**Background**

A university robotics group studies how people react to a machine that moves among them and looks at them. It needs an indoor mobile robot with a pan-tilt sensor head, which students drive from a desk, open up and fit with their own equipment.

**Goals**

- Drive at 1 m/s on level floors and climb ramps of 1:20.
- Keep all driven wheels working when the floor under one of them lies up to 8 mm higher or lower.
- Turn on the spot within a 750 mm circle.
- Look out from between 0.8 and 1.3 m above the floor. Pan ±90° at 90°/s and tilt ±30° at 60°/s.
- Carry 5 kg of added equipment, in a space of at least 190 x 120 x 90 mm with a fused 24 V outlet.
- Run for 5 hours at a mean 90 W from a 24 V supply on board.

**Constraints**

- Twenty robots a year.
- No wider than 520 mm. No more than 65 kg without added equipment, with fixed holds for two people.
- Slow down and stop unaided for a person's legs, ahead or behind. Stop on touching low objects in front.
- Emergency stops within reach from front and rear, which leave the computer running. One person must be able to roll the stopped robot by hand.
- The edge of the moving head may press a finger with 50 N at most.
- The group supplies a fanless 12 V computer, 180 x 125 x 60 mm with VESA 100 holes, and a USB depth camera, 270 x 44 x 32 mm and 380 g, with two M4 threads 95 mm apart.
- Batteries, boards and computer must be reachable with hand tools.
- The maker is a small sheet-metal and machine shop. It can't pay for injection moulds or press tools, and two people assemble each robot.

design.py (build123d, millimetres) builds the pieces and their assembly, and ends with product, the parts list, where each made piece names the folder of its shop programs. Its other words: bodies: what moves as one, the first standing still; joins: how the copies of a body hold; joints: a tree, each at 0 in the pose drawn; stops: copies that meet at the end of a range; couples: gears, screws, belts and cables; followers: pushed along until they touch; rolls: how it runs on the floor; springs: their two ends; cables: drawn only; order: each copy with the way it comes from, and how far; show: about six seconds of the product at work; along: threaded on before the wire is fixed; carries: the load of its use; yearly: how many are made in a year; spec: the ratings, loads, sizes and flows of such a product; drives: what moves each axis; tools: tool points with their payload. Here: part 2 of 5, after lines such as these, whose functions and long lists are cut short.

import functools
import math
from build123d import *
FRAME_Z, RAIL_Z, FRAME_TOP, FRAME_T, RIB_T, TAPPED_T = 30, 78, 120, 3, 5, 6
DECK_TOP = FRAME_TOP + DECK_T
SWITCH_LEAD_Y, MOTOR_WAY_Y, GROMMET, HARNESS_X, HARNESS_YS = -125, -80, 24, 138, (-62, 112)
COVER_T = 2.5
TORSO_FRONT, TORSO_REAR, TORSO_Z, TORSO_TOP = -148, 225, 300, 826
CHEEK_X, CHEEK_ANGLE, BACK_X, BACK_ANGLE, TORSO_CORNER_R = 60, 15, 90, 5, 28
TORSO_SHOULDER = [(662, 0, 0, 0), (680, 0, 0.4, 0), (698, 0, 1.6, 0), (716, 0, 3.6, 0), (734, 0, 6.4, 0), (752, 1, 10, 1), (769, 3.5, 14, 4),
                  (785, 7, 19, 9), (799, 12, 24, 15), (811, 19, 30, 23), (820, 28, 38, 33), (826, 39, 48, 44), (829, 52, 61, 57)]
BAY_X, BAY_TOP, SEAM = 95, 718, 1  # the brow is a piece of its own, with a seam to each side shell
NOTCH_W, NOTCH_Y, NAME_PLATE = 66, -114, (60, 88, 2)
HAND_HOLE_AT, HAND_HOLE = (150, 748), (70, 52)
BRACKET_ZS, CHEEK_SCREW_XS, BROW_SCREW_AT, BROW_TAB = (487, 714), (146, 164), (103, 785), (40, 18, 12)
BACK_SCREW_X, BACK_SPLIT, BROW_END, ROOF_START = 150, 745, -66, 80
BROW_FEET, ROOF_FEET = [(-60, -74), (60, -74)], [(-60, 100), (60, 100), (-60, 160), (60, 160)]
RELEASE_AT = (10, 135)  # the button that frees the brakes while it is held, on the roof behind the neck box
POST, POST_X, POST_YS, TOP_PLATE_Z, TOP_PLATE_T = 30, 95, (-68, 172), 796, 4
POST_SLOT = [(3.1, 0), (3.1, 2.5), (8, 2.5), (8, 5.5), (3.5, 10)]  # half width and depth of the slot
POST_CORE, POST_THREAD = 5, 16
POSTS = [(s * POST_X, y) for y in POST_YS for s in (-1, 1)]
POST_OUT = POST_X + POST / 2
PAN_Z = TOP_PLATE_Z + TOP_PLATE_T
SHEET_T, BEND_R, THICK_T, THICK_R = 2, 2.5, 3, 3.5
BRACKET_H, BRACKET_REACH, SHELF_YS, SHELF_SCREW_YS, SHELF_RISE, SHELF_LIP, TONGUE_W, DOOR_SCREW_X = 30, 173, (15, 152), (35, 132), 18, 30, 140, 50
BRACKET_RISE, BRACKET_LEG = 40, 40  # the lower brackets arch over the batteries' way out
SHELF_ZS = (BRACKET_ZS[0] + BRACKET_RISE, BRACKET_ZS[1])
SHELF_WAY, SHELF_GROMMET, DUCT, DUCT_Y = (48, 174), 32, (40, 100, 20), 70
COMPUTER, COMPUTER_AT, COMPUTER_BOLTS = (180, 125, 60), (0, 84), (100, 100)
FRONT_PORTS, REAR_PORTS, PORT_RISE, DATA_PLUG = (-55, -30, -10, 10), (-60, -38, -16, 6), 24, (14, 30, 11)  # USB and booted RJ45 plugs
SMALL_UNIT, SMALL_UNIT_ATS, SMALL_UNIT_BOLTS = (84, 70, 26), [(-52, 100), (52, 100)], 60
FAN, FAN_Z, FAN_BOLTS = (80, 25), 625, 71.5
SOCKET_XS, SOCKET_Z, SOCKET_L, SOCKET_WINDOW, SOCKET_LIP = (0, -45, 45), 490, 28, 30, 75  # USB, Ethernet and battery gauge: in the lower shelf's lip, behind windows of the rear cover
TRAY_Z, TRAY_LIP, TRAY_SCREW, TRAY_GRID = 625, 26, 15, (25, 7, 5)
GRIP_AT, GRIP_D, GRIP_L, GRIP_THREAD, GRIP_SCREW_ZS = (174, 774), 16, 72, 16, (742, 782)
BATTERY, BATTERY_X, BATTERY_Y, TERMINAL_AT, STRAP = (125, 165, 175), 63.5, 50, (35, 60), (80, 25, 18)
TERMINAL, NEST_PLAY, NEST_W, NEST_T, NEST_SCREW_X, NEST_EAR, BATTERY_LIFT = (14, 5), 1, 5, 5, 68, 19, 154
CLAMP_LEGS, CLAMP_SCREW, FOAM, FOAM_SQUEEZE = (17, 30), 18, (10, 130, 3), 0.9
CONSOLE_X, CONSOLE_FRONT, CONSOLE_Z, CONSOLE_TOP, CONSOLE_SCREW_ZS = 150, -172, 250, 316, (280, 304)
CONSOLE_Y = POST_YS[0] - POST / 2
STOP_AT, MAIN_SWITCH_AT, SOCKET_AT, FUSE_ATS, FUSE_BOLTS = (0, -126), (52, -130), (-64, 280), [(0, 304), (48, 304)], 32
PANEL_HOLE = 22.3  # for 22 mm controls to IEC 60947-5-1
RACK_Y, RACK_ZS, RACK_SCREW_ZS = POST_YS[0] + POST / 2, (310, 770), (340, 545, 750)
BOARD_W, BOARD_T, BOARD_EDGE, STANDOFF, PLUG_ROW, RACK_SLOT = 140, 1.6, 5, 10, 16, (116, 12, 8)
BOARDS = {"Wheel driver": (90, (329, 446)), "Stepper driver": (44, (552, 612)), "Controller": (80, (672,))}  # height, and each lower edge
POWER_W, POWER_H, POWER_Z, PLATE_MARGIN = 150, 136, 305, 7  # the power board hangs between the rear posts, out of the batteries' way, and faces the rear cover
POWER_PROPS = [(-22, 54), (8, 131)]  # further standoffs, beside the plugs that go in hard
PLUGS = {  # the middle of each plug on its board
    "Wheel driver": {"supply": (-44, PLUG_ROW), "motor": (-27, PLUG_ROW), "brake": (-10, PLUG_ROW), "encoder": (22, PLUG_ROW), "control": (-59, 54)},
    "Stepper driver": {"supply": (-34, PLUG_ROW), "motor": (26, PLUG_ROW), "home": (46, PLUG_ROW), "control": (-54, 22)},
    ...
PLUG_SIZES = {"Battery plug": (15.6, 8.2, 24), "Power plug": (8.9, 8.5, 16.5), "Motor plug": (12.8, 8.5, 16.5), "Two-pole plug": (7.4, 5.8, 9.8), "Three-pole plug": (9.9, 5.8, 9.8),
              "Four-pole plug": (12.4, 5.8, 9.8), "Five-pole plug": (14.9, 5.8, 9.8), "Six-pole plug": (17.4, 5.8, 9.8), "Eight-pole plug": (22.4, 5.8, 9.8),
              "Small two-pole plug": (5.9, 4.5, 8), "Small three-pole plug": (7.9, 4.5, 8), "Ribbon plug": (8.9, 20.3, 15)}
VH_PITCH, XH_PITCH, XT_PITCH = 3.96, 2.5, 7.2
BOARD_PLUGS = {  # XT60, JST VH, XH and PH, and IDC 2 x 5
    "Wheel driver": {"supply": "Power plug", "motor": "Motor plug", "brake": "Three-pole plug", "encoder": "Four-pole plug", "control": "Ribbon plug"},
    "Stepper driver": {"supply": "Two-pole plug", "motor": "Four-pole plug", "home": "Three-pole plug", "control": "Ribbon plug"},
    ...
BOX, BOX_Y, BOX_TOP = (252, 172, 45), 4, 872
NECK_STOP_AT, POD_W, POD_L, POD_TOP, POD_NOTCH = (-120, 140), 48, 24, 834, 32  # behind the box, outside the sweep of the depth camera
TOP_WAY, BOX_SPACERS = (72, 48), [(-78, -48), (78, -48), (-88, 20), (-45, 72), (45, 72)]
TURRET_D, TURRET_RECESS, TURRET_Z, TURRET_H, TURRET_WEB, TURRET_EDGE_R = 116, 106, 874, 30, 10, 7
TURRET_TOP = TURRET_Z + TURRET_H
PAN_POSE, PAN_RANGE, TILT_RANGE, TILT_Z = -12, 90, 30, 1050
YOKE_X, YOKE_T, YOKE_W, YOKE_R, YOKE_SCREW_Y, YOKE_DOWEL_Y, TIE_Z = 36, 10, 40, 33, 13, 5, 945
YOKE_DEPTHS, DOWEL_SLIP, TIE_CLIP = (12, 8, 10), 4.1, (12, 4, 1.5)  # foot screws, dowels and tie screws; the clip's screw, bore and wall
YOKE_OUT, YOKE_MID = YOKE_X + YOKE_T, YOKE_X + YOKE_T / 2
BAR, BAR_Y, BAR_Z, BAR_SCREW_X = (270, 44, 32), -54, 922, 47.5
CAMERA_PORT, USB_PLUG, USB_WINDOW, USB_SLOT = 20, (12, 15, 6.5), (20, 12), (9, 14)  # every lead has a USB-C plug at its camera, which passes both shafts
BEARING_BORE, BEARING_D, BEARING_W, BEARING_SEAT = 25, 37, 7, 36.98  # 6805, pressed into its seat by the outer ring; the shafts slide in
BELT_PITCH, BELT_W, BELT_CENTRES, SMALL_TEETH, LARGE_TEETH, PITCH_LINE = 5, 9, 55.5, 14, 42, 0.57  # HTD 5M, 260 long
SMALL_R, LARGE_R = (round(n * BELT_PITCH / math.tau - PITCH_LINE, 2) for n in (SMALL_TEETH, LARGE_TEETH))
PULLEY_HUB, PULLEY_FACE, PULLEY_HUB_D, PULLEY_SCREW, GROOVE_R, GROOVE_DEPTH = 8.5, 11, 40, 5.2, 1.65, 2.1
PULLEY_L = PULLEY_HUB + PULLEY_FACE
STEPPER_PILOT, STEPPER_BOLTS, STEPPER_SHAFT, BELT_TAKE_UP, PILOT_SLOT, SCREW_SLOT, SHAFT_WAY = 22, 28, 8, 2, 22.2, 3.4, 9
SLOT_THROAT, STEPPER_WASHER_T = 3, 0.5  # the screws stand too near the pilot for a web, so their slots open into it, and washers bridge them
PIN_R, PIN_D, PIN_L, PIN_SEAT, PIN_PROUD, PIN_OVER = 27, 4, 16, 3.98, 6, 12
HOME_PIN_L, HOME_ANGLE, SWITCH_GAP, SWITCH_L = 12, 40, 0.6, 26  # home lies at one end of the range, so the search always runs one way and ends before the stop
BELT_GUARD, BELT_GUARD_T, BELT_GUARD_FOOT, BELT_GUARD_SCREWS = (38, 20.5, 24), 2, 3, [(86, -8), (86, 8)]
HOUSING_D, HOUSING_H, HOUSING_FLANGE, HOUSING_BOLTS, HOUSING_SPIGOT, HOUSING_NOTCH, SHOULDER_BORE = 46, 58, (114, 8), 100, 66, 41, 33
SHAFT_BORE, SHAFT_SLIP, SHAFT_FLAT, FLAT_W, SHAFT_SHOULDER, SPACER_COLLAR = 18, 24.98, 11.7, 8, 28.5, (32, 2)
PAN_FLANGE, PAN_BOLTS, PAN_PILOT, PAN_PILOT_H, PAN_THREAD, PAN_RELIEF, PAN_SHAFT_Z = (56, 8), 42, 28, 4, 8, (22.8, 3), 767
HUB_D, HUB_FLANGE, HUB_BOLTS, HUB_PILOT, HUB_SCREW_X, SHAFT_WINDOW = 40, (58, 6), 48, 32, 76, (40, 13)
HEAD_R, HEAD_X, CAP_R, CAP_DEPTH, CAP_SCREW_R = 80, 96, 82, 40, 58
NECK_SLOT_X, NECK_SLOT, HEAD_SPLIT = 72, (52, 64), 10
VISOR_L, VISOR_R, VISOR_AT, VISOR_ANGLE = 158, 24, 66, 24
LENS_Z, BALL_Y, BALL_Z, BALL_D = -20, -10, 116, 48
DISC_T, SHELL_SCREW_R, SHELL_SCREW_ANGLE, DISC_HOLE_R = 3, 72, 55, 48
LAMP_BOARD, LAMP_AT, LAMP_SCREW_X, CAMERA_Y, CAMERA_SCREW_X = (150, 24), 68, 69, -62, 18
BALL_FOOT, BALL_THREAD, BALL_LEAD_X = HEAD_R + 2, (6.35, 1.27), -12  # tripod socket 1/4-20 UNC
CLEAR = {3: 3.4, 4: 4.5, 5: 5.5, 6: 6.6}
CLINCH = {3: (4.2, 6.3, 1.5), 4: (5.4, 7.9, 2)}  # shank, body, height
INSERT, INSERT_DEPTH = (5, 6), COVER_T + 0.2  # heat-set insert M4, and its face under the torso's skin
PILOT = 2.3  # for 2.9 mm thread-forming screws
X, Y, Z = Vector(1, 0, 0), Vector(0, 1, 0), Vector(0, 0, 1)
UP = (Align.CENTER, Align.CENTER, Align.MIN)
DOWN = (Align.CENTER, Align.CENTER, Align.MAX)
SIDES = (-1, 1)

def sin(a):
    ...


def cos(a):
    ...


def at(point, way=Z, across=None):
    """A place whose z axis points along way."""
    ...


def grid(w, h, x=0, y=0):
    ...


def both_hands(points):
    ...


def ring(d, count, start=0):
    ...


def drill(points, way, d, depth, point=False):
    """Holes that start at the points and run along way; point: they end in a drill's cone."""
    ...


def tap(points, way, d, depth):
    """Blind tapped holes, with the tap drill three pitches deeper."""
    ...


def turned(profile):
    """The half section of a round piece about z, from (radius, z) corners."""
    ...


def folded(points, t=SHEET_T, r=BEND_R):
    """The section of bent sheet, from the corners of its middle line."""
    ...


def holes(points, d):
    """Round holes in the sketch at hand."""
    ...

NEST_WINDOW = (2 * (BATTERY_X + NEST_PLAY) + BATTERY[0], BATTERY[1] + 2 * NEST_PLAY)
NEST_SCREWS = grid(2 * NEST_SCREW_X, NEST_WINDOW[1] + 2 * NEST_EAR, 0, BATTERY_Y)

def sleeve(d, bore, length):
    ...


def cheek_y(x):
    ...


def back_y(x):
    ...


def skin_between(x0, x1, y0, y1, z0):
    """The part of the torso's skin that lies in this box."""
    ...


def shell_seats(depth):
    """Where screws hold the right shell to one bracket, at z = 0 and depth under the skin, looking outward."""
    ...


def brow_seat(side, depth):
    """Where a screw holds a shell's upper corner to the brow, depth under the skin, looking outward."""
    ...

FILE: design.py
@functools.cache
def make_right_shell():
    with BuildPart() as shell:
        add(skin_between(BAY_X, 300, -300, 300, TORSO_Z))
        with BuildSketch(Plane.YZ.offset(BRACKET_REACH - 10)):
            with Locations(HAND_HOLE_AT):
                RectangleRounded(*HAND_HOLE, 16)
        extrude(amount=80, mode=Mode.SUBTRACT)
        for seat in shell_seats(5):
            drill([seat.origin + Z * z for z in BRACKET_ZS], seat.z_dir, CLEAR[5], 7)  # oversize, as the ABS grows more than the posts
        seat = brow_seat(1, 5)
        drill([seat.origin], seat.z_dir, CLEAR[5], 7)
    return shell.part


def pod_plan(grow=0, length=POD_L):
    """The outline of the upper stop button's pod."""
    with BuildSketch(Plane.XY.offset(PAN_Z)) as plan:
        with Locations((NECK_STOP_AT[0] + length / 2, NECK_STOP_AT[1])):
            SlotCenterToCenter(length, POD_W + 2 * grow)
    return plan.sketch


def make_left_shell():
    with BuildPart() as shell:
        add(mirror(make_right_shell(), Plane.YZ))
        extrude(pod_plan(SEAM, 2 * POD_L), POD_TOP - PAN_Z, dir=Z, mode=Mode.SUBTRACT)
    return shell.part


def feet(points):
    """Hollow feet from a top cover down to the top plate; each takes an M4 screw."""
    with Locations(*[(*p, PAN_Z) for p in points]):
        Cylinder(7, TORSO_TOP - 1 - PAN_Z, align=UP)
    drill([(*p, PAN_Z) for p in points], Z, CLEAR[4], 7)
    drill([(*p, PAN_Z + 6) for p in points], Z, 9, 30)


def make_brow():
    x = BAY_X - SEAM
    with BuildPart() as brow:
        add(skin_between(-x, x, -300, BROW_END, BAY_TOP))
        extrude(notch_wall(NOTCH_Y + COVER_T), NOTCH_W / 2 + COVER_T, both=True)
        with Locations((0, NOTCH_Y, BAY_TOP)):
            Box(NOTCH_W, 100, 200, align=(Align.CENTER, Align.MAX, Align.MIN), mode=Mode.SUBTRACT)
        feet(BROW_FEET)
        for s in SIDES:  # tabs behind the shells' edges
            length, height, depth = BROW_TAB
            with Locations(brow_seat(s, INSERT_DEPTH)):
                with Locations((-s * (length - height) / 2, 0, 0)):
                    Box(length, height, depth - INSERT_DEPTH, align=DOWN)
                with Locations((-s * (length - height), 0, 0)):
                    Box(height, height, 1.5, align=UP)
                Cylinder(INSERT[0] / 2, depth, align=DOWN, mode=Mode.SUBTRACT)
    return brow.part


def notch_wall(back):
    """The side wall of the brow's notch: from the middle of the skin back to the notch's floor."""
    skin = [(TORSO_FRONT + front + COVER_T / 2, z - (front > 15)) for z, front, _, _ in TORSO_SHOULDER if BAY_TOP < z < TORSO_TOP]
    with BuildSketch(Plane.YZ) as wall:
        Polygon((back, BAY_TOP), (back, TORSO_TOP - COVER_T), *skin[::-1], (skin[0][0], BAY_TOP), align=None)
    return wall.sketch


def make_roof():
    x = BAY_X - SEAM
    with BuildPart() as roof:
        add(skin_between(-x, x, ROOF_START, 300, BACK_SPLIT))
        feet(ROOF_FEET)
        extrude(pod_plan(), POD_TOP - PAN_Z, dir=Z)  # stands on the top plate
        fillet(roof.edges().group_by(Axis.Z)[-1], 2)
        extrude(pod_plan(-THICK_T), POD_TOP - THICK_T - PAN_Z, dir=Z, mode=Mode.SUBTRACT)
        drill([(*NECK_STOP_AT, POD_TOP), (*RELEASE_AT, TORSO_TOP)], -Z, PANEL_HOLE, THICK_T)
    return roof.part


def make_name_plate():
    with BuildPart() as plate:
        with BuildSketch():
            RectangleRounded(*NAME_PLATE[:2], 3)
        extrude(amount=NAME_PLATE[2])
    return plate.part


DOOR_Y = TORSO_REAR - SHEET_T
DOOR_SCREWS = [(s * DOOR_SCREW_X, z) for z in SHELF_ZS for s in SIDES]


def make_rear_cover():
    """A shallow channel with vents before the fan and behind the power board; z = 0 is its lower edge."""
    x, y = BAY_X - SEAM - SHEET_T / 2, -SHEET_T / 2
    with BuildPart() as cover:
        extrude(folded([(-x, -18), (-x, y), (x, y), (x, -18)]), BACK_SPLIT - SEAM - TORSO_Z, dir=Z)
        with BuildSketch(Plane.XZ) as vents:
            with Locations((0, FAN_Z - TORSO_Z)):
                with GridLocations(0, 9, 1, 7):
                    SlotOverall(62, 6)
            with Locations((0, 70)):
                with GridLocations(66, 12, 2, 6):
                    SlotOverall(56, 6)
            with Locations(*[(a, z - TORSO_Z) for a, z in (*DOOR_SCREWS, *grid(FAN_BOLTS, FAN_BOLTS, 0, FAN_Z))]):
                Circle(CLEAR[4] / 2)
            with Locations(*[(a, SOCKET_Z - TORSO_Z) for a in SOCKET_XS]):
                Circle(SOCKET_WINDOW / 2)
        extrude(amount=SHEET_T, mode=Mode.SUBTRACT)
    return cover.part


# ---------------------------------------------------------------- upright frame and bay

POST_L = TOP_PLATE_Z - DECK_TOP


def post_outline():
    side = [(-POST / 2 + 1, POST / 2), *[(-w, POST / 2 - d) for w, d in POST_SLOT], *[(w, POST / 2 - d) for w, d in POST_SLOT[::-1]], (POST / 2 - 1, POST / 2)]
    return [(round(x * cos(a) + y * sin(a), 2), round(y * cos(a) - x * sin(a), 2)) for a in (0, 90, 180, 270) for x, y in side][::-1]


def make_post():
    with BuildPart() as post:
        with BuildSketch():
            Polygon(*post_outline(), align=None)
            holes([(0, 0)], POST_CORE)
        extrude(amount=POST_L, dir=Z)
        drill([(0, 0, 0)], Z, 6, POST_THREAD)
        drill([(0, 0, POST_L)], -Z, 6, POST_THREAD)
    return post.part


def make_slot_nut():
    """The post's face is z = 0; the slot runs along x. A sprung ball on the slot's floor keeps the nut where it is pushed to."""
    ball = (5.3, 0, 2 - POST_SLOT[-1][1])
    with BuildPart() as nut:
        with Locations((0, 0, -POST_SLOT[1][1])):
            Box(16, 14, 2.8, align=DOWN)
            Box(16, 6, 2, align=UP)
        with Locations(ball):
            Cylinder(2.4, 3, align=UP)
            Sphere(2)
        drill([(0, 0, 0)], -Z, 5, 6)
    return nut.part


GRIP_Y = POST_YS[1] + POST / 2


def make_grip_arm():
    """Lies on a rear post's back and carries the grip behind the hand hole, so that no lift goes through the shell."""
    (low, high), (x, z), edge = GRIP_SCREW_ZS, GRIP_AT, 10
    with BuildPart() as arm:
        with BuildSketch() as outline:
            Polygon((POST_X - edge, low - edge), (POST_OUT, low - edge), (x + edge, z - edge), (x + edge, z + edge), (POST_OUT, high + edge), (POST_X - edge, high + edge), align=None)
            fillet(outline.vertices(), 8)
            holes([(POST_X, low), (POST_X, high)], CLEAR[5])
            holes([GRIP_AT], CLEAR[6])
        extrude(amount=TAPPED_T / 2, both=True)
    return arm.part


def make_grip():
    r = GRIP_D / 2
    with BuildPart() as grip:
        revolve(turned([(0, 0), (r - 0.3, 0), (r, 0.3), (r, GRIP_L - 2), (r - 2, GRIP_L), (0, GRIP_L)]))
        tap([(0, 0, 0)], Z, 6, GRIP_THREAD)
    return grip.part


def shell_bracket(rise):
    """z = 0 is the line of its screws in posts and shell; between the posts its web arches up by rise."""
    x, depth = POST_OUT + SHEET_T / 2, COVER_T + SHEET_T / 2
    front, rear = (lambda a: cheek_y(a) + depth / cos(CHEEK_ANGLE)), (lambda a: back_y(a) - depth / cos(BACK_ANGLE))
    with BuildPart() as bracket:
        extrude(folded([(BRACKET_REACH, front(BRACKET_REACH)), (x, front(x)), (x, rear(x)), (BRACKET_REACH, rear(BRACKET_REACH))]), BRACKET_H / 2, both=True)
        if rise:
            for length, height, z, mode in ((POST_SPAN + BRACKET_LEG, BRACKET_H + rise, rise / 2, Mode.ADD), (POST_SPAN - BRACKET_LEG, 2 * rise, -BRACKET_H / 2, Mode.SUBTRACT)):
                with BuildSketch(Plane.YZ.offset(POST_OUT)):
                    with Locations((POST_MID, z)):
                        RectangleRounded(length, height, 8)
                extrude(amount=SHEET_T, mode=mode)
        drill([(POST_OUT, y, 0) for y in POST_YS], X, CLEAR[5], SHEET_T)
        drill([(POST_OUT, y, rise) for y in SHELF_SCREW_YS], X, CLEAR[4], SHEET_T)
        for seat in shell_seats(COVER_T - 1):
            drill([seat.origin], -seat.z_dir, CLINCH[4][0], SHEET_T + 2)
    return bracket.part


def make_shell_bracket():
    return shell_bracket(0)


def make_right_arched_bracket():
    return shell_bracket(BRACKET_RISE)


def make_left_arched_bracket():
    return mirror(make_right_arched_bracket(), Plane.YZ)


COMPUTER_SCREWS = grid(*COMPUTER_BOLTS, *COMPUTER_AT)  # VESA 100
SMALL_UNIT_SCREWS = [(x + s * SMALL_UNIT_BOLTS / 2, y) for x, y in SMALL_UNIT_ATS for s in SIDES]


def shelf(screws, lip, sockets=()):
    """z = 0 is the line of its screws. Its tongue ends in a lip, which carries the rear cover."""
    x, top, foot, rear = POST_OUT - SHEET_T / 2, SHELF_RISE - SHEET_T / 2, SHELF_RISE - SHELF_LIP, DOOR_Y - SHEET_T / 2
    with BuildPart() as plate:
        extrude(Plane.XZ.offset(-SHELF_YS[0]) * folded([(-x, foot), (-x, top), (x, top), (x, foot)]), SHELF_YS[1] - SHELF_YS[0], dir=Y)
        extrude(Plane.YZ * folded([(SHELF_YS[1], top), (rear, top), (rear, SHELF_RISE - lip)]), TONGUE_W / 2, both=True)
        drill([(-POST_OUT, y, 0) for y in SHELF_SCREW_YS], X, CLINCH[4][0], 2 * POST_OUT)
        drill([(s * DOOR_SCREW_X, DOOR_Y, 0) for s in SIDES], -Y, CLINCH[4][0], SHEET_T)
        drill([(*p, SHELF_RISE) for p in screws], -Z, CLEAR[4], SHEET_T)
        drill([(*SHELF_WAY, SHELF_RISE)], -Z, SHELF_GROMMET, SHEET_T)
        if sockets:
            drill([(a, DOOR_Y, SOCKET_Z - SHELF_ZS[0]) for a in sockets], -Y, PANEL_HOLE, SHEET_T)
    return plate.part


def make_shelf():
    return shelf(SMALL_UNIT_SCREWS, SHELF_LIP)


def make_computer_shelf():
    return shelf(COMPUTER_SCREWS, SOCKET_LIP, SOCKET_XS)


def make_cable_duct():
    """Sticks under the computer's shelf at z = 0."""
    w, length, h = DUCT
    with BuildPart() as duct:
        with BuildSketch(Plane.XZ):
            with Locations((0, -h / 2)):
                Rectangle(w, h)
                Rectangle(w - 3, h - 3, mode=Mode.SUBTRACT)
        extrude(amount=length / 2, both=True)
    return duct.part


def make_battery_nest():
    """A flat frame on the deck, in which both batteries stand."""
    with BuildPart() as nest:
        with BuildSketch():
            with Locations((0, BATTERY_Y)):
                RectangleRounded(*[size + 2 * NEST_W for size in NEST_WINDOW], NEST_W)
                with Locations(*both_hands([(NEST_SCREW_X, 0)])):
                    SlotCenterToCenter(NEST_WINDOW[1] + 2 * NEST_EAR, 16, rotation=90)
                RectangleRounded(*NEST_WINDOW, 3, mode=Mode.SUBTRACT)
            holes(NEST_SCREWS, CLEAR[4])
        extrude(amount=NEST_T)
    return nest.part


POST_MID, POST_SPAN = sum(POST_YS) / 2, POST_YS[1] - POST_YS[0]


TRAY_Y = sum(SHELF_YS) / 2


def make_payload_tray():
    """A channel with a grid of holes for the user's equipment; z = 0 is its face, and its lips reach to the posts."""
    x, z, (pitch, across, along), bend = POST_OUT + THICK_T / 2, -THICK_T / 2, TRAY_GRID, THICK_R + 1
    with BuildPart() as tray:
        extrude(Plane.XZ.offset(-SHELF_YS[0]) * folded([(-x, TRAY_LIP), (-x, z), (x, z), (x, TRAY_LIP)], THICK_T, THICK_R), SHELF_YS[1] - SHELF_YS[0], dir=Y)
        with Locations(*[(s * x, POST_MID, bend) for s in SIDES]):
            Box(THICK_T, POST_SPAN + 24, TRAY_LIP - bend, align=UP)
        drill([(-POST_OUT - THICK_T, y, TRAY_SCREW) for y in POST_YS], X, CLEAR[5], 2 * (POST_OUT + THICK_T))
        with Locations((0, TRAY_Y, 0)):
            with GridLocations(pitch, pitch, across, along):
                Cylinder(CLEAR[4] / 2, THICK_T, align=DOWN, mode=Mode.SUBTRACT)
    return tray.part


def make_battery_clamp():
    """An angle from post to post that holds a battery down; x = 0 lies on the posts, z = 0 is its underside."""
    (foot, leg), mid = CLAMP_LEGS, SHEET_T / 2
    with BuildPart() as clamp:
        extrude(Plane.XZ * folded([(foot, mid), (mid, mid), (mid, leg)]), POST_SPAN / 2 + 12, both=True)
        drill([(0, s * POST_SPAN / 2, CLAMP_SCREW) for s in SIDES], X, CLEAR[5], SHEET_T)
    return clamp.part


def make_battery_foam():
    with BuildPart() as foam:
        with BuildSketch():
            RectangleRounded(*FOAM[:2], 3)
        extrude(amount=-FOAM[2])
    return foam.part


def make_battery():
    w, length, h = BATTERY
    with BuildPart() as battery:
        Box(w, length, h, align=UP)
        fillet(battery.edges().filter_by(Axis.Z), 5)
        chamfer(battery.edges().group_by(Axis.Z)[0], 1.5)
        with Locations(*[(TERMINAL_AT[0], s * TERMINAL_AT[1], h) for s in SIDES]):
            Cylinder(TERMINAL[0] / 2, TERMINAL[1], align=UP)
        span, width, rise = STRAP
        extrude(Plane.XZ * folded([(-span / 2, h - 3), (4 - span / 2, h + rise), (span / 2 - 4, h + rise), (span / 2, h - 3)], 2, 6), width / 2, both=True)
    return battery.part


def make_terminal_boot():
    """Grips the terminal; the leads leave toward -x."""
    d, h = TERMINAL
    with BuildPart() as boot:
        Cylinder(d / 2 + 2, h + 8, align=UP)
        fillet(boot.edges().sort_by(Axis.Z)[-1], 2)
        drill([(0, 0, 0)], Z, d - 0.2, h + 6)
        with Locations((-d / 2, 0, h - 0.5)):
            Box(d, 11, 5.5, align=UP, mode=Mode.SUBTRACT)
    return boot.part


CONSOLE_SCREWS = [(s * POST_X, z) for s in SIDES for z in CONSOLE_SCREW_ZS]
FUSE_SCREWS = [(x + s * FUSE_BOLTS / 2, z) for x, z in FUSE_ATS for s in SIDES]


def make_console():
    """z = 0 is its upper face."""
    y, z = CONSOLE_Y - THICK_T / 2, -THICK_T / 2
    with BuildPart() as console:
        extrude(Plane.YZ * folded([(CONSOLE_FRONT, z), (y, z), (y, CONSOLE_TOP - CONSOLE_Z)], THICK_T, THICK_R), CONSOLE_X, both=True)
        chamfer(console.edges().filter_by(Axis.Z).group_by(Axis.Y)[0], 30)
        drill([(*p, 0) for p in (STOP_AT, MAIN_SWITCH_AT)], -Z, PANEL_HOLE, THICK_T)
        for points, d in (([SOCKET_AT], PANEL_HOLE), (CONSOLE_SCREWS, CLEAR[5]), (FUSE_SCREWS, CLINCH[3][0]), (FUSE_ATS, 16)):
            drill([(a, CONSOLE_Y, b - CONSOLE_Z) for a, b in points], -Y, d, THICK_T)
    return console.part


def board_holes(height, width=BOARD_W):
    return grid(width - 2 * BOARD_EDGE, height - 2 * BOARD_EDGE, 0, height / 2)


FRONT_STANDOFFS = [(x, z + y) for height, edges in BOARDS.values() for z in edges for x, y in board_holes(height)]
REAR_STANDOFFS = [(-x, POWER_Z + y) for x, y in (*board_holes(POWER_H, POWER_W), *POWER_PROPS)]
PLATE_SCREWS = grid(2 * POST_X, POWER_H - 2 * BOARD_EDGE, 0, POWER_Z + POWER_H / 2)
RACK_SCREWS = [(s * POST_X, z) for s in SIDES for z in RACK_SCREW_ZS]
RACK_SLOT_ZS = [z - RACK_SLOT[2] for _, edges in BOARDS.values() for z in edges]


def make_rack_panel():
    with BuildPart() as panel:
        with BuildSketch():
            with Locations((0, sum(RACK_ZS) / 2)):
                RectangleRounded(2 * POST_OUT - 4, RACK_ZS[1] - RACK_ZS[0], 4)
            with Locations(*[(0, z) for z in RACK_SLOT_ZS]):
                SlotOverall(*RACK_SLOT[:2], mode=Mode.SUBTRACT)  # cable way under each board
            holes(FRONT_STANDOFFS, CLINCH[3][0])
            holes(RACK_SCREWS, CLEAR[5])
        extrude(amount=SHEET_T)
    return panel.part


def make_board_plate():
    """Carries the power board, and shields it from the batteries."""
    with BuildPart() as plate:
        with BuildSketch():
            with Locations((0, POWER_Z + POWER_H / 2)):
                RectangleRounded(2 * POST_OUT - 4, POWER_H + 2 * PLATE_MARGIN, 4)
            holes(REAR_STANDOFFS, CLINCH[3][0])
            holes(PLATE_SCREWS, CLEAR[5])
        extrude(amount=SHEET_T)
    return plate.part


def make_edge_strip():
    """Lines a cable way of the rack; z = 0 is the panel's rear face."""
    length, width, _ = RACK_SLOT
    with BuildPart() as strip:
        for grow, z, t in ((0.8, -0.8, 0.8), (0, 0, SHEET_T), (2, SHEET_T, 0.8)):
            with BuildSketch(Plane.XY.offset(z)):
                SlotOverall(length + 2 * grow, width + 2 * grow)
                SlotOverall(length - 3, width - 3, mode=Mode.SUBTRACT)
            extrude(amount=t)
    return strip.part


def bare_board(height, width=BOARD_W):
    with BuildPart() as board:
        with BuildSketch():
            with Locations((0, height / 2)):
                Rectangle(width, height)
            holes(board_holes(height, width), 3.2)
        extrude(amount=BOARD_T)
    return board.part


def power_pins(board):
    """Holes for the pins of a board's JST VH and XT60 headers."""
    for kind, pitch, poles, d in (("Power plug", VH_PITCH, 2, 1.7), ("Motor plug", VH_PITCH, 3, 1.7), ("Battery plug", XT_PITCH, 2, 4.5)):
        for x, y in (PLUGS[board][name] for name, plug in BOARD_PLUGS[board].items() if plug == kind):
            drill([(x + (k - (poles - 1) / 2) * pitch, y, 0) for k in range(poles)], Z, d, BOARD_T)


def make_wheel_driver():
    with BuildPart() as board:
        add(bare_board(BOARDS["Wheel driver"][0]))
        power_pins("Wheel driver")
    return board.part


def make_stepper_driver():
    return bare_board(BOARDS["Stepper driver"][0])


def make_controller():
    return bare_board(BOARDS["Controller"][0])


def make_power_board():
    with BuildPart() as board:
        add(bare_board(POWER_H, POWER_W))
        drill([(*p, 0) for p in POWER_PROPS], Z, 3.2, BOARD_T)
        power_pins("Power board")
    return board.part


def mated_plug(name):
    """A header with its keyed plug in it; z = 0 is the board's face."""
    w, length, h = PLUG_SIZES[name]
    with BuildPart() as plug:
        Box(w, length, 0.65 * h, align=UP)
        Box(w - 1, length - 1.4, h, align=UP)
        with Locations((0, -length / 2 + 0.7, 0)):
            Box(w / 3, 1.4, h, align=UP)
    return plug.part


def cased_unit(size, screws, fins=0):
    w, length, h = size
    with BuildPart() as unit:
        Box(w, length, h, align=UP)
        fillet(unit.edges().filter_by(Axis.Z), 4)
        if fins:
            with Locations((0, 0, h)):
                with GridLocations(w / (fins + 1), 0, fins, 1):
                    Box(w / (fins + 1) / 2, length, h / 5, align=DOWN, mode=Mode.SUBTRACT)
        drill([(*p, 0) for p in screws], Z, 4, 8)
    return unit.part


SMALL_UNIT_HOLES = [(s * SMALL_UNIT_BOLTS / 2, 0) for s in SIDES]


def make_computer():
    with BuildPart() as computer:
        add(cased_unit(COMPUTER, grid(*COMPUTER_BOLTS), 14))
        with Locations(*[(x, s * (COMPUTER[1] + DATA_PLUG[1]) / 2, PORT_RISE) for s, ports in zip(SIDES, (FRONT_PORTS, REAR_PORTS)) for x in ports]):  # the plugs of its leads
            Box(*DATA_PLUG)
    return computer.part


def make_converter():
    return cased_unit(SMALL_UNIT, SMALL_UNIT_HOLES, 8)


def make_radio():
    return cased_unit(SMALL_UNIT, SMALL_UNIT_HOLES)


def make_fan():
    side, depth = FAN
    with BuildPart() as fan:
        with BuildSketch():
            RectangleRounded(side, side, 4)
            holes([(0, 0)], side - 4)
            holes(grid(FAN_BOLTS, FAN_BOLTS), 4.4)
            Circle(16)
            with PolarLocations(side / 4, 7):
                Rectangle(side / 2 - 2, 3)
        extrude(amount=depth)
    return fan.part


def make_fan_guard():
    with BuildPart() as guard:
        with BuildSketch():
            for r in range(38, 5, -7):
                Circle(r)
                holes([(0, 0)], 2 * r - 3)
            with PolarLocations(0, 2, 45, 180):
                SlotCenterToCenter(FAN_BOLTS * math.sqrt(2), 8)
            holes(grid(FAN_BOLTS, FAN_BOLTS), CLEAR[4])
        extrude(amount=1.5)
    return guard.part


def make_stop_button():
    """40 mm mushroom on a 22 mm barrel; z = 0 is the panel's face."""
    with BuildPart() as button:
        revolve(turned([(0, -16), (11, -16), (11, 2), (15, 2), (15, 14), (12, 16), (12, 22), (20, 22), (20, 34), (0, 34)]))
        fillet(button.edges().sort_by(Axis.Z)[-1], 8)
    return button.part


def make_stop_collar():
    with BuildPart() as collar:
        Cylinder(21, 2, align=UP)
        drill([(0, 0, 0)], Z, PANEL_HOLE, 2)
    return collar.part


def make_contact_block():
    """Screws onto a 22 mm barrel from behind the panel."""
    with BuildPart() as block:
        Cylinder(15, 16, align=DOWN)
        with Locations((0, 0, -16)):
            Box(28, 30, 20, align=DOWN)
        drill([(0, 0, 0)], -Z, 22, 15)
    return block.part


def make_main_switch():
    with BuildPart() as switch:
        Box(34, 34, 8, align=UP)
        fillet(switch.edges().filter_by(Axis.Z), 4)
        Cylinder(13, 12, align=UP)
        Box(9, 32, 22, align=UP)  # lower than the stop button at the end of its stroke
        Cylinder(11, 16, align=DOWN)
    return switch.part


def make_charge_socket():
    with BuildPart() as socket:
        revolve(turned([(0, -14), (11, -14), (11, 0), (15, 0), (15, 3), (13, 5), (9.5, 5), (9.5, -6), (0, -6)]))
        drill([(*p, -6) for p in ring(9, 3, 90)], -Z, 2.5, 6)
    return socket.part


def panel_unit(mouth, depth, plug=False):
    """A feed-through or gauge on a 22 mm barrel; z = 0 is the panel's face."""
    with BuildPart() as unit:
        revolve(turned([(0, -SOCKET_L), (11, -SOCKET_L), (11, 0), (14, 0), (14, 1), (13, 2), (0, 2)]))
        with Locations((0, 0, 2)):
            Box(*mouth, depth, align=DOWN, mode=Mode.SUBTRACT)
        if plug:  # of its lead to the computer
            with Locations((0, 0, -SOCKET_L)):
                Box(DATA_PLUG[0], DATA_PLUG[2], DATA_PLUG[1], align=DOWN)
    return unit.part


def make_release_button():
    """Flush in its bezel, so that nothing laid on the roof presses it; z = 0 is the panel's face."""
    with BuildPart() as button:
        revolve(turned([(0, -16), (11, -16), (11, 0), (14, 0), (14, 3), (13, 4), (10.5, 4), (10.5, 3), (0, 3)]))
    return button.part

def make_fuse_holder():
    with BuildPart() as holder:
        with BuildSketch():
            RectangleRounded(FUSE_BOLTS + 9, 16, 3)
            holes([(s * FUSE_BOLTS / 2, 0) for s in SIDES], CLEAR[3])
        extrude(amount=4)
        Box(24, 14, 14, align=UP)
        Cylinder(7.5, THICK_T + 1, align=DOWN)  # keeps the leads off the panel
    return holder.part


# ---------------------------------------------------------------- neck

def slot_throats():
    """Where each screw's slot opens into the pilot's: from its inner end, with x along the pilot's radius."""
    ends = [(x, y, math.copysign(BELT_TAKE_UP / 2, x)) for x, y in ring(STEPPER_BOLTS, 4, 45)]
    return [Pos(x - end, y) * Rot(0, 0, math.degrees(math.atan2(y, x - 2 * end))) * Pos(-SLOT_THROAT / 2, 0) for x, y, end in ends]


def motor_slots(way_out):
    """Slots for a head motor's pilot and screws, in the sketch at hand; they tension the belt. The shaft leaves sideways, at the angle way_out."""
    with Locations((BELT_CENTRES, 0)):
        SlotCenterToCenter(BELT_TAKE_UP, PILOT_SLOT, mode=Mode.SUBTRACT)
        Rectangle(POST_OUT, SHAFT_WAY, way_out, align=(Align.MIN, Align.CENTER), mode=Mode.SUBTRACT)
        with Locations(*ring(STEPPER_BOLTS, 4, 45)):
            SlotCenterToCenter(BELT_TAKE_UP, SCREW_SLOT, mode=Mode.SUBTRACT)
        with Locations(*slot_throats()):
            SlotCenterToCenter(SLOT_THROAT, SCREW_SLOT, mode=Mode.SUBTRACT)


def pin_spot(angle):
    """A place on the circle of the pins, at this angle from -x."""
    return -PIN_R * cos(angle), -PIN_R * sin(angle)


def stop_pins(travel):
    return [pin_spot(-s * (travel + PIN_OVER)) for s in SIDES]


def home_spot(travel):
    """Where the home switch stands: under the home pin at the end of the range, and out of the catch pin's way."""
    return pin_spot(travel + HOME_ANGLE)


HOUSING_SCREWS = ring(HOUSING_BOLTS, 4, 45)


def make_top_plate():
    with BuildPart() as plate:
        with BuildSketch():
            with Locations((0, POST_MID)):
                RectangleRounded(2 * POST_OUT, POST_SPAN + POST, 3)
            holes([(0, 0)], HOUSING_SPIGOT + 0.3)
            motor_slots(0)
            holes([*POSTS, *HOUSING_SCREWS], CLEAR[6])
            holes(BOX_SPACERS, CLEAR[4])
            holes([*BROW_FEET, *ROOF_FEET], 4)
            holes([TOP_WAY], GROMMET)
            with Locations(NECK_STOP_AT, RELEASE_AT):
                RectangleRounded(POD_NOTCH + 2, POD_NOTCH, 1, mode=Mode.SUBTRACT)  # room for the buttons' contact blocks
        extrude(amount=TOP_PLATE_T)
    return plate.part


def make_pan_housing():
    seat, bore, (flange_d, flange_h), low = BEARING_SEAT / 2, SHOULDER_BORE / 2, HOUSING_FLANGE, -TOP_PLATE_T
    with BuildPart() as housing:
        revolve(turned([(seat + 0.4, low), (HOUSING_SPIGOT / 2 - 0.5, low), (HOUSING_SPIGOT / 2, low + 0.5), (HOUSING_SPIGOT / 2, 0), (flange_d / 2, 0), (flange_d / 2, flange_h),
                        (HOUSING_D / 2, flange_h), (HOUSING_D / 2, HOUSING_H), (seat + 0.4, HOUSING_H), (seat, HOUSING_H - 0.4), (seat, HOUSING_H - BEARING_W),
                        (bore, HOUSING_H - BEARING_W), (bore, low + BEARING_W), (seat, low + BEARING_W), (seat, low + 0.4)]))
        drill([(BELT_CENTRES, 0, 0)], Z, HOUSING_NOTCH, flange_h)  # room for the motor's gearbox
        drill([(*p, 0) for p in HOUSING_SCREWS], Z, 6, flange_h)
        home_x, home_y = home_spot(PAN_RANGE)
        drill([(home_x, -home_y, low)], Z, 5, flange_h - low)
        drill([(*p, low) for p in stop_pins(PAN_RANGE)], Z, PIN_SEAT, flange_h - low)
    return housing.part


def flat(z):
    """A flat for a set screw on a hollow shaft, toward +x."""
    with Locations((SHAFT_FLAT + 2, 0, z)):
        Box(4, BEARING_BORE, FLAT_W, mode=Mode.SUBTRACT)


PAN_SEAT = TOP_PLATE_Z - PAN_SHAFT_Z
PAN_SHOULDER = PAN_Z + HOUSING_H - PAN_SHAFT_Z
PAN_FACE = TURRET_TOP - TURRET_WEB - PAN_SHAFT_Z


def make_pan_shaft():
    """Thread M25x1.5 for a KM5 lock nut, one sliding seat for pulley and bearings, and the turret's flange."""
    r, slip, bore, (flange_d, flange_h) = BEARING_BORE / 2, SHAFT_SLIP / 2, SHAFT_BORE / 2, PAN_FLANGE
    relief, relief_end, end = PAN_RELIEF[0] / 2, PAN_THREAD + PAN_RELIEF[1], PAN_FACE + PAN_PILOT_H
    with BuildPart() as shaft:
        revolve(turned([(bore + 0.5, 0), (r - 1, 0), (r, 1), (r, PAN_THREAD), (relief, PAN_THREAD), (relief, relief_end), (slip, relief_end), (slip, PAN_SHOULDER),
                        (SHAFT_SHOULDER / 2, PAN_SHOULDER), (SHAFT_SHOULDER / 2, PAN_FACE - flange_h), (flange_d / 2, PAN_FACE - flange_h), (flange_d / 2, PAN_FACE),
                        (PAN_PILOT / 2 - 0.02, PAN_FACE), (PAN_PILOT / 2 - 0.02, end - 0.5), (PAN_PILOT / 2 - 0.52, end), (bore + 0.5, end), (bore, end - 0.5), (bore, 0.5)]))
        flat(PAN_SEAT - PULLEY_SCREW)
        drill([(*p, PAN_FACE) for p in ring(PAN_BOLTS, 4, 45)], -Z, CLEAR[4], flange_h)
    return shaft.part


PAN_SPACER_L = HOUSING_H + TOP_PLATE_T - 2 * BEARING_W


def make_pan_spacer():
    """As long as the housing between its shoulders, so that the lock nut clamps the inner rings and not the balls. Its collar centres it until the shaft is in."""
    bore, r, collar, step = BEARING_BORE / 2 + 0.1, SHAFT_SHOULDER / 2, SPACER_COLLAR[0] / 2, SPACER_COLLAR[1]
    half = [(bore, 0.5), (bore + 0.5, 0), (r, 0), (r, step), (collar, step)]
    with BuildPart() as spacer:
        revolve(turned([*half, *[(a, PAN_SPACER_L - z) for a, z in half[::-1]]]))
    return spacer.part


YOKE_SCREWS = grid(2 * YOKE_MID, 2 * YOKE_SCREW_Y)
YOKE_DOWELS = grid(2 * YOKE_MID, 2 * YOKE_DOWEL_Y)


def make_turret():
    with BuildPart() as turret:
        Cylinder(TURRET_D / 2, TURRET_H, align=UP)
        fillet(turret.edges().sort_by(Axis.Z)[-1], TURRET_EDGE_R)
        drill([(0, 0, 0)], Z, TURRET_RECESS, TURRET_H - TURRET_WEB)
        for points, d in (([(0, 0)], PAN_PILOT), (ring(PAN_BOLTS, 4, 45), 4), (YOKE_SCREWS, CLEAR[4]), (YOKE_DOWELS, PIN_SEAT)):
            drill([(*p, TURRET_H) for p in points], -Z, d, TURRET_WEB)
    return turret.part


YOKE_L = TILT_Z - TURRET_TOP


def yoke_outline():
    with BuildSketch() as outline:
        Circle(YOKE_R)
        with Locations((YOKE_L / 2, 0)):
            Rectangle(YOKE_L, YOKE_W)
        fillet([v for v in outline.vertices() if 0 < v.X < YOKE_R and abs(v.Y) > 1], 30)
    return outline.sketch


def make_yoke_plate():
    """The tilt axis is z, the foot lies toward +x, and the outer face is z = 0."""
    with BuildPart() as plate:
        with BuildSketch():
            add(yoke_outline())
            holes([(0, 0)], SHOULDER_BORE)
            motor_slots(-90)
            holes([home_spot(TILT_RANGE)], 5)
            holes(BELT_GUARD_SCREWS, 4)
            holes(stop_pins(TILT_RANGE), PIN_SEAT)
        extrude(amount=-YOKE_T)
        drill([(0, 0, 0)], -Z, BEARING_SEAT, BEARING_W)
        tap([(YOKE_L, s * YOKE_SCREW_Y, -YOKE_T / 2) for s in SIDES], -X, 4, YOKE_DEPTHS[0])
        drill([(YOKE_L, s * YOKE_DOWEL_Y, -YOKE_T / 2) for s in SIDES], -X, DOWEL_SLIP, YOKE_DEPTHS[1], point=True)
        for s in SIDES:
            tap([(TILT_Z - TIE_Z, s * YOKE_W / 2, -YOKE_T / 2)], -s * Y, 4, YOKE_DEPTHS[2])
    return plate.part


def belt_guard_plan(inset):
    large, small = BELT_GUARD[0] - inset, BELT_GUARD[1] - inset
    lean = math.degrees(math.asin((large - small) / BELT_CENTRES))
    with BuildSketch() as plan:
        with BuildLine():
            a = CenterArc((0, 0), large, 90 - lean, 180 + 2 * lean)
            b = CenterArc((BELT_CENTRES, 0), small, lean - 90, 180 - 2 * lean)
            Line(a @ 1, b @ 0)
            Line(b @ 1, a @ 0)
        make_face()
    return plan.sketch


def make_belt_guard():
    """Shuts the tilt belt off from a finger in the head's slot; it lies on the yoke at z = 0, and the head's hub passes its lid"""
    height, (screw_x, screw_y) = BELT_GUARD[2], BELT_GUARD_SCREWS[1]
    with BuildPart() as guard:
        with BuildSketch():
            with Locations((screw_x - 6, 0)):
                RectangleRounded(24, 2 * screw_y + 12, 5)
            holes(BELT_GUARD_SCREWS, CLEAR[4])
        extrude(amount=BELT_GUARD_FOOT)
        extrude(belt_guard_plan(0), height, dir=Z)
        extrude(belt_guard_plan(BELT_GUARD_T), height - BELT_GUARD_T, dir=Z, mode=Mode.SUBTRACT)
        drill([(0, 0, height)], -Z, HUB_D + 2, BELT_GUARD_T)
    return guard.part


def make_yoke_tie():
    with BuildPart() as tie:
        with BuildSketch():
            RectangleRounded(2 * YOKE_OUT + 4, 26, 4)
            holes([(s * YOKE_MID, 0) for s in SIDES], CLEAR[4])
            holes([(TIE_CLIP[0], 0)], CLINCH[4][0])
        extrude(amount=SHEET_T)
    return tie.part


def make_cable_clip():
    """A P-clip whose loop runs along y; z = 0 is the face that it is screwed to."""
    screw_x, r, wall = TIE_CLIP
    with BuildPart() as clip:
        with BuildSketch(Plane.XZ):
            Rectangle(screw_x + 6, 2 * wall, align=Align.MIN)
            with Locations((0, r + wall)):
                Circle(r + wall)
            holes([(0, r + wall)], 2 * r)
        extrude(amount=5, both=True)
        drill([(screw_x, 0, 0)], Z, CLEAR[4], 2 * wall)
    return clip.part


def make_camera_bracket():
    """z = 0 is the seat of the depth camera."""
    y, z = -YOKE_W / 2 - THICK_T / 2, -THICK_T / 2
    with BuildPart() as bracket:
        extrude(Plane.YZ * folded([(BAR_Y - 12, z), (y, z), (y, TIE_Z - BAR_Z + 10)], THICK_T, THICK_R), BAR_SCREW_X + 9, both=True)
        drill([(s * YOKE_MID, -YOKE_W / 2, TIE_Z - BAR_Z) for s in SIDES], -Y, CLEAR[4], THICK_T)
        drill([(s * BAR_SCREW_X, BAR_Y, 0) for s in SIDES], -Z, CLEAR[4], THICK_T)
        with BuildSketch(Plane.XZ.offset(YOKE_W / 2)):
            with Locations((0, CAMERA_PORT)):
                RectangleRounded(*USB_WINDOW, 3)
        extrude(amount=THICK_T, mode=Mode.SUBTRACT)
    return bracket.part


def make_depth_camera():
    length, depth, h = BAR
    with BuildPart() as bar:
        with BuildSketch() as plan:
            Polygon((-length / 2, -depth / 2), (length / 2, -depth / 2), (length / 2 - 22, depth / 2), (22 - length / 2, depth / 2), align=None)
            fillet(plan.vertices(), 4)
        extrude(amount=h)
        fillet(bar.edges().group_by(Axis.Z)[-1], 2)
        drill([(x, -depth / 2, h / 2) for x in (-38, 12, 38)], Y, 15, 3)
        drill([(-66, -depth / 2, h / 2)], Y, 5, 1)
        drill([(s * BAR_SCREW_X, 0, 0) for s in SIDES], Z, 4, 8)
        with Locations((0, (depth + USB_PLUG[1]) / 2, CAMERA_PORT)):  # the plug of its lead
            Box(*USB_PLUG)
    return bar.part


def neck_box_half(side):
    """Half of a tray upside down, whose ends close its corners; z = 0 is its top. It parts at the pan shaft, so that it opens with the neck in place"""
    w, length, h = BOX
    x, y, z, bend = w / 2 - SHEET_T / 2, length / 2 - SHEET_T / 2, -SHEET_T / 2, BEND_R + SHEET_T
    with BuildPart() as box:
        extrude(Plane.XZ * folded([(-x, -h), (-x, z), (x, z), (x, -h)]), length / 2 - bend - 1, both=True)
        extrude(Plane.YZ * folded([(-y, -h), (-y, z), (y, z), (y, -h)]), w / 2 - bend - 1, both=True)
        with Locations(*[(0, s * y, -h) for s in SIDES]):
            Box(w, SHEET_T, h - bend - 1, align=UP)
        with Locations(*[(s * x, 0, -h) for s in SIDES]):
            Box(SHEET_T, length - 2 * SHEET_T - 1, h - bend - 1, align=UP)
        for points, d in (([(0, 0)], 36), (BOX_SPACERS, CLEAR[4])):
            drill([(a, b - BOX_Y, 0) for a, b in points], -Z, d, SHEET_T)
        split(bisect_by=Plane(origin=(0, 0.25 * side - BOX_Y, 0), z_dir=side * Y))
    return box.part


def make_front_neck_box():
    return neck_box_half(-1)


def make_rear_neck_box():
    return neck_box_half(1)


SPACER_L = BOX_TOP - SHEET_T - PAN_Z


def make_box_spacer():
    with BuildPart() as spacer:
        with BuildSketch():
            RegularPolygon(3.5, 6, major_radius=False)
        extrude(amount=SPACER_L)
        drill([(0, 0, 0)], Z, 4, 10)
        drill([(0, 0, SPACER_L)], -Z, 4, 10)
    return spacer.part


def grooves(r, teeth):
    """The grooves of a 5M pulley, in the sketch at hand."""
    with PolarLocations(r - GROOVE_DEPTH + GROOVE_R + 1, teeth):
        SlotCenterToCenter(2, 2 * GROOVE_R, mode=Mode.SUBTRACT)


def make_large_pulley():
    """The nose at z = 0 bears on the bearing's inner ring; the set screw lies toward +y, the catch pin toward -x."""
    with BuildPart() as pulley:
        with BuildSketch(Plane.XY.offset(PULLEY_HUB)):
            Circle(LARGE_R)
            grooves(LARGE_R, LARGE_TEETH)
            holes([pin_spot(0), pin_spot(HOME_ANGLE)], PIN_SEAT)
        extrude(amount=PULLEY_FACE)
        revolve(turned([(0, 0), (SHAFT_SHOULDER / 2, 0), (SHAFT_SHOULDER / 2, 1), (PULLEY_HUB_D / 2, 1), (PULLEY_HUB_D / 2, PULLEY_HUB), (0, PULLEY_HUB)]))
        revolve(turned([(0, 0), (BEARING_BORE / 2 + 0.4, 0), (BEARING_BORE / 2, 0.4), (BEARING_BORE / 2, PULLEY_L), (0, PULLEY_L)]), mode=Mode.SUBTRACT)
        drill([(0, PULLEY_HUB_D / 2, PULLEY_SCREW)], -Y, 5, 10)
    return pulley.part


def make_small_pulley():
    with BuildPart() as pulley:
        with BuildSketch(Plane.XY.offset(PULLEY_HUB)):
            Circle(SMALL_R)
            grooves(SMALL_R, SMALL_TEETH)
        extrude(amount=PULLEY_FACE)
        with Locations((0, 0, 0.5)):
            Cylinder(8.5, PULLEY_HUB - 1, align=UP)
        with Locations((0, 0, PULLEY_HUB - 1), (0, 0, PULLEY_L)):
            Cylinder(12.5, 1, align=UP)
        drill([(0, 0, 0)], Z, STEPPER_SHAFT, PULLEY_L + 1)
        drill([(9, 0, 4)], -X, 4, 7)
    return pulley.part


def make_belt():
    lean = math.degrees(math.asin((LARGE_R - SMALL_R) / BELT_CENTRES))
    with BuildPart() as belt:
        with BuildSketch(Plane.XY.offset(PULLEY_HUB + (PULLEY_FACE - BELT_W) / 2)):
            for grow, mode in ((2 * PITCH_LINE, Mode.ADD), (0, Mode.SUBTRACT)):
                large, small = LARGE_R + grow, SMALL_R + grow
                with BuildLine():
                    a = CenterArc((0, 0), large, 90 - lean, 180 + 2 * lean)
                    b = CenterArc((BELT_CENTRES, 0), small, lean - 90, 180 - 2 * lean)
                    Line(a @ 1, b @ 0)
                    Line(b @ 1, a @ 0)
                make_face(mode=mode)
        extrude(amount=BELT_W)
    return belt.part


def make_head_motor():
    """NEMA 17 stepper behind its planetary gearbox; the shaft points to +z."""
    with BuildPart() as motor:
        with BuildSketch(Plane.XY.offset(-28)) as body:
            Rectangle(42, 42)
            chamfer(body.vertices(), 4)
        extrude(amount=-38)
        Cylinder(18, 28, align=DOWN)
        Cylinder(STEPPER_PILOT / 2, 2, align=UP)
        drill([(*p, 0) for p in ring(STEPPER_BOLTS, 4, 45)], -Z, 3, 8)
        drill([(0, 0, 2)], -Z, STEPPER_SHAFT + 0.06, 18)
    return motor.part


def make_head_motor_shaft():
    with BuildPart() as shaft:
        revolve(turned([(0, -16), (STEPPER_SHAFT / 2, -16), (STEPPER_SHAFT / 2, 23.5), (STEPPER_SHAFT / 2 - 0.5, 24), (0, 24)]))
        with Locations((STEPPER_SHAFT / 2, 0, 5)):
            Box(1, STEPPER_SHAFT, 20, align=UP, mode=Mode.SUBTRACT)
    return shaft.part


def make_home_switch():
    with BuildPart() as switch:
        Cylinder(2.5, SWITCH_L, align=DOWN)
    return switch.part


def make_lock_nut():
    with BuildPart() as nut:
        revolve(turned([(BEARING_BORE / 2, 0), (19, 0), (19, 5), (16, 7), (BEARING_BORE / 2, 7)]))
        with PolarLocations(19, 4):
            Box(4, 5, 7, align=UP, mode=Mode.SUBTRACT)
    return nut.part


def make_bearing_outer():
    with BuildPart() as outer:
        revolve(turned([(14.45, 0.3), (16.5, 0.3), (16.5, 0), (BEARING_D / 2, 0), (BEARING_D / 2, BEARING_W), (16.5, BEARING_W), (16.5, BEARING_W - 0.3), (14.45, BEARING_W - 0.3)]))
    return outer.part


def make_bearing_inner():
    with BuildPart() as inner:
        Cylinder(14.4, BEARING_W, align=UP)
        drill([(0, 0, 0)], Z, BEARING_BORE, BEARING_W)
    return inner.part


# ---------------------------------------------------------------- head

DISC_X = HEAD_X - DISC_T
HUB_X = YOKE_OUT + PULLEY_L
TILT_FLATS = (-HUB_SCREW_X, YOKE_OUT + PULLEY_SCREW, HUB_SCREW_X)


def make_tilt_shaft():
    slip, bore = SHAFT_SLIP / 2, SHAFT_BORE / 2
    half = [(slip, HEAD_X - 0.5), (slip - 0.5, HEAD_X), (bore + 0.5, HEAD_X), (bore, HEAD_X - 0.5)]
    with BuildPart() as shaft:
        revolve(turned([*[(a, -z) for a, z in half[::-1]], *half]))
        for z in TILT_FLATS:
            flat(z)
        with BuildSketch(Plane.YZ):  # the head's cables enter here
            SlotOverall(*SHAFT_WINDOW, rotation=90)
        extrude(amount=BEARING_BORE, mode=Mode.SUBTRACT)
    return shaft.part


def make_tilt_spacer():
    return sleeve(SHAFT_SHOULDER, BEARING_BORE + 0.2, PULLEY_L)


def make_head_hub():
    bore, length, (flange_d, flange_h) = BEARING_BORE / 2, DISC_X - HUB_X, HUB_FLANGE
    with BuildPart() as hub:
        revolve(turned([(bore + 0.4, 0), (HUB_D / 2, 0), (HUB_D / 2, length - flange_h), (flange_d / 2, length - flange_h), (flange_d / 2, length), (HUB_PILOT / 2, length),
                        (HUB_PILOT / 2, length + DISC_T - 0.4), (HUB_PILOT / 2 - 0.4, length + DISC_T), (bore, length + DISC_T), (bore, 0.4)]))
        drill([(*p, length) for p in ring(HUB_BOLTS, 4, 45)], -Z, 4, flange_h)
        drill([(HUB_D / 2, 0, HUB_SCREW_X - HUB_X)], -X, 5, 9)
    return hub.part


# About the tilt axis, as (y, z) in the head.
SHELL_SCREWS = [[(s * SHELL_SCREW_R * cos(HEAD_SPLIT + a), -s * SHELL_SCREW_R * sin(HEAD_SPLIT + a)) for a in (-SHELL_SCREW_ANGLE, SHELL_SCREW_ANGLE)] for s in SIDES]
CAP_SCREWS = ring(2 * CAP_SCREW_R, 3, 30)
VISOR = Plane(origin=(0, 0, 0), x_dir=X, z_dir=(0, -cos(VISOR_ANGLE), sin(VISOR_ANGLE)))
SPLIT = Plane(origin=(0, 0, 0), x_dir=X, z_dir=(0, -cos(HEAD_SPLIT), sin(HEAD_SPLIT)))


def make_head_disc():
    with BuildPart() as disc:
        with BuildSketch(Plane.YZ):
            Circle(HEAD_R - COVER_T - 0.3)
            holes([(0, 0)], HUB_PILOT + 0.3)
            holes(ring(HUB_BOLTS, 4, 45), CLEAR[4])
            holes([*SHELL_SCREWS[0], *SHELL_SCREWS[1]], CLEAR[3])
            holes(CAP_SCREWS, 3)
            holes(ring(2 * DISC_HOLE_R, 3, 90), 34)
        extrude(amount=DISC_T)
    return disc.part


def drum_half(k):
    """The front (0) or rear (1) half of the drum, with its part of the slot for the neck and a rib for each screw."""
    far = 2 * HEAD_R
    with BuildPart() as half:
        with BuildSketch(Plane.YZ):
            Circle(HEAD_R)
            holes([(0, 0)], 2 * (HEAD_R - COVER_T))
        extrude(amount=HEAD_X - 0.5, both=True)
        split(bisect_by=SPLIT.offset(0.2 if k == 0 else -0.2), keep=Keep.TOP if k == 0 else Keep.BOTTOM)
        with BuildSketch(Plane.YZ):
            Polygon((0, 0), (-far * sin(NECK_SLOT[0]), -far * cos(NECK_SLOT[0])), (0, -far), (far * sin(NECK_SLOT[1]), -far * cos(NECK_SLOT[1])), align=None)
        extrude(amount=NECK_SLOT_X, both=True, mode=Mode.SUBTRACT)
        for s in SIDES:
            with BuildSketch(Plane.YZ.offset(s * DISC_X)):
                with Locations(*SHELL_SCREWS[k]):
                    Circle(6.5)
            extrude(amount=-s * 12)
            drill([(s * DISC_X, *p) for p in SHELL_SCREWS[k]], -s * X, PILOT, 9)
    return half.part


def make_face_shell():
    with BuildPart() as shell:
        add(drum_half(0))
        with BuildSketch(VISOR.offset(LAMP_AT + BOARD_T)):  # posts of the lamp board
            with Locations(*[(s * LAMP_SCREW_X, 0) for s in SIDES]):
                Circle(4)
        extrude(amount=HEAD_R - 1 - LAMP_AT - BOARD_T)
        drill([VISOR.from_local_coords((s * LAMP_SCREW_X, 0, LAMP_AT)) for s in SIDES], VISOR.z_dir, PILOT, 10.5)
        with BuildSketch(VISOR.offset(LAMP_AT)):
            RectangleRounded(2 * LAMP_SCREW_X - 14, 22, 4)
        extrude(amount=20, mode=Mode.SUBTRACT)
        with Locations(*[at((s * CAMERA_SCREW_X, CAMERA_Y, LENS_Z), -Y) for s in SIDES]):  # posts of the camera
            Cylinder(4, 13.8, align=UP)
        drill([(s * CAMERA_SCREW_X, CAMERA_Y, LENS_Z) for s in SIDES], -Y, PILOT, 10)
        drill([(0, CAMERA_Y, LENS_Z)], -Y, 25, 30)
        with Locations((0, BALL_Y, BALL_FOOT)):  # pad of the ball camera
            Cylinder(20, 10, align=DOWN)
        drill([(0, BALL_Y, BALL_FOOT)], -Z, CLEAR[6], 10)
        with BuildSketch(Plane.XY.offset(BALL_FOOT)):
            with Locations((BALL_LEAD_X, BALL_Y)):
                RectangleRounded(*USB_SLOT, 3)
        extrude(amount=-10, mode=Mode.SUBTRACT)
    return shell.part


def make_rear_shell():
    return drum_half(1)


def make_visor():
    """Its z axis points out from the tilt axis."""
    with BuildPart() as visor:
        with Locations(at((0, 0, VISOR_AT), X)):
            Cylinder(VISOR_R, VISOR_L)
        fillet(visor.edges().filter_by(GeomType.CIRCLE), 3)
        with Locations(at((0, 0, VISOR_AT), X)):
            Cylinder(VISOR_R - 3, VISOR_L - 24, mode=Mode.SUBTRACT)
        with Locations(at((0, 0, 0), X)):
            Cylinder(HEAD_R + 0.05, VISOR_L + 2, mode=Mode.SUBTRACT)
    return visor.part


def make_head_cap():
    """A dome about x, with three sunk screws."""
    with BuildPart() as cap:
        with BuildSketch():
            Ellipse(CAP_DEPTH, CAP_R)
            Ellipse(CAP_DEPTH - COVER_T, CAP_R - COVER_T, mode=Mode.SUBTRACT)
            Rectangle(CAP_R, CAP_R, align=Align.MIN, mode=Mode.INTERSECT)
        revolve(axis=Axis.X)
        with BuildSketch(Plane.YZ):
            with Locations(*CAP_SCREWS):
                Circle(5.5)
        extrude(until=Until.NEXT, dir=X)
        drill([(0, *p) for p in CAP_SCREWS], X, CLEAR[3], 8)
        drill([(7, *p) for p in CAP_SCREWS], X, 7, CAP_DEPTH)
    return cap.part


def make_lamp_board():
    with BuildPart() as board:
        with BuildSketch():
            Rectangle(*LAMP_BOARD)
            holes([(s * LAMP_SCREW_X, 0) for s in SIDES], 3.2)
        extrude(amount=BOARD_T)
    return board.part


def make_head_camera():
    with BuildPart() as camera:
        with BuildSketch():
            RectangleRounded(2 * CAMERA_SCREW_X + 10, 28, 3)
            holes([(s * CAMERA_SCREW_X, 0) for s in SIDES], CLEAR[3])
        extrude(amount=-2)
        Box(26, 26, 8, align=DOWN)
        revolve(turned([(0, 0), (12, 0), (12, 19), (10, 19), (7, 16), (0, 17)]))
    return camera.part


def make_ball_camera():
    rise = BALL_Z - BALL_FOOT
    with BuildPart() as camera:
        revolve(turned([(0, 0), (18, 0), (18, 5), (12, 9), (10, 16), (0, 16)]))
        with Locations((0, 0, rise)):
            Sphere(BALL_D / 2)
        with Locations(at((0, 0, rise), -Y)):
            Cylinder(11, BALL_D / 2 + 1, align=UP)
        drill([(0, -BALL_D / 2 - 1, rise)], Y, 15, 3)
        drill([(0, 0, 0)], Z, BALL_THREAD[0], 9)
    return camera.part


# ---------------------------------------------------------------- standard parts

def socket_screw(d, length, head, key, depth):
    """A screw from the half section of its head, with a hexagon socket."""
    with BuildPart() as screw:
        revolve(turned([(0, -length), (0.4 * d, -length), (d / 2, 0.1 * d - length), (d / 2, 0), *head, (0, head[-1][1])]))
        with BuildSketch(Plane.XY.offset(head[-1][1])):
            RegularPolygon(key / 2, 6, major_radius=False)
        extrude(amount=-depth, mode=Mode.SUBTRACT)
    return screw.part


@functools.cache
def cap_screw(d, length):
    r, key = {3: (2.75, 2.5), 4: (3.5, 3), 5: (4.25, 4), 6: (5, 5), 6.35: (4.76, 4.76)}[d]
    return socket_screw(d, length, [(r, 0), (r, 0.9 * d), (0.9 * r, d)], key, 0.55 * d)


@functools.cache
def button_screw(d, length):
    r, key = {3: (2.85, 2), 4: (3.8, 2.5), 5: (4.75, 3), 6: (5.25, 4)}[d]
    return socket_screw(d, length, [(r, 0), (r, 0.08 * d), (0.85 * r, 0.3 * d), (0.5 * r, 0.55 * d)], key, 0.33 * d)
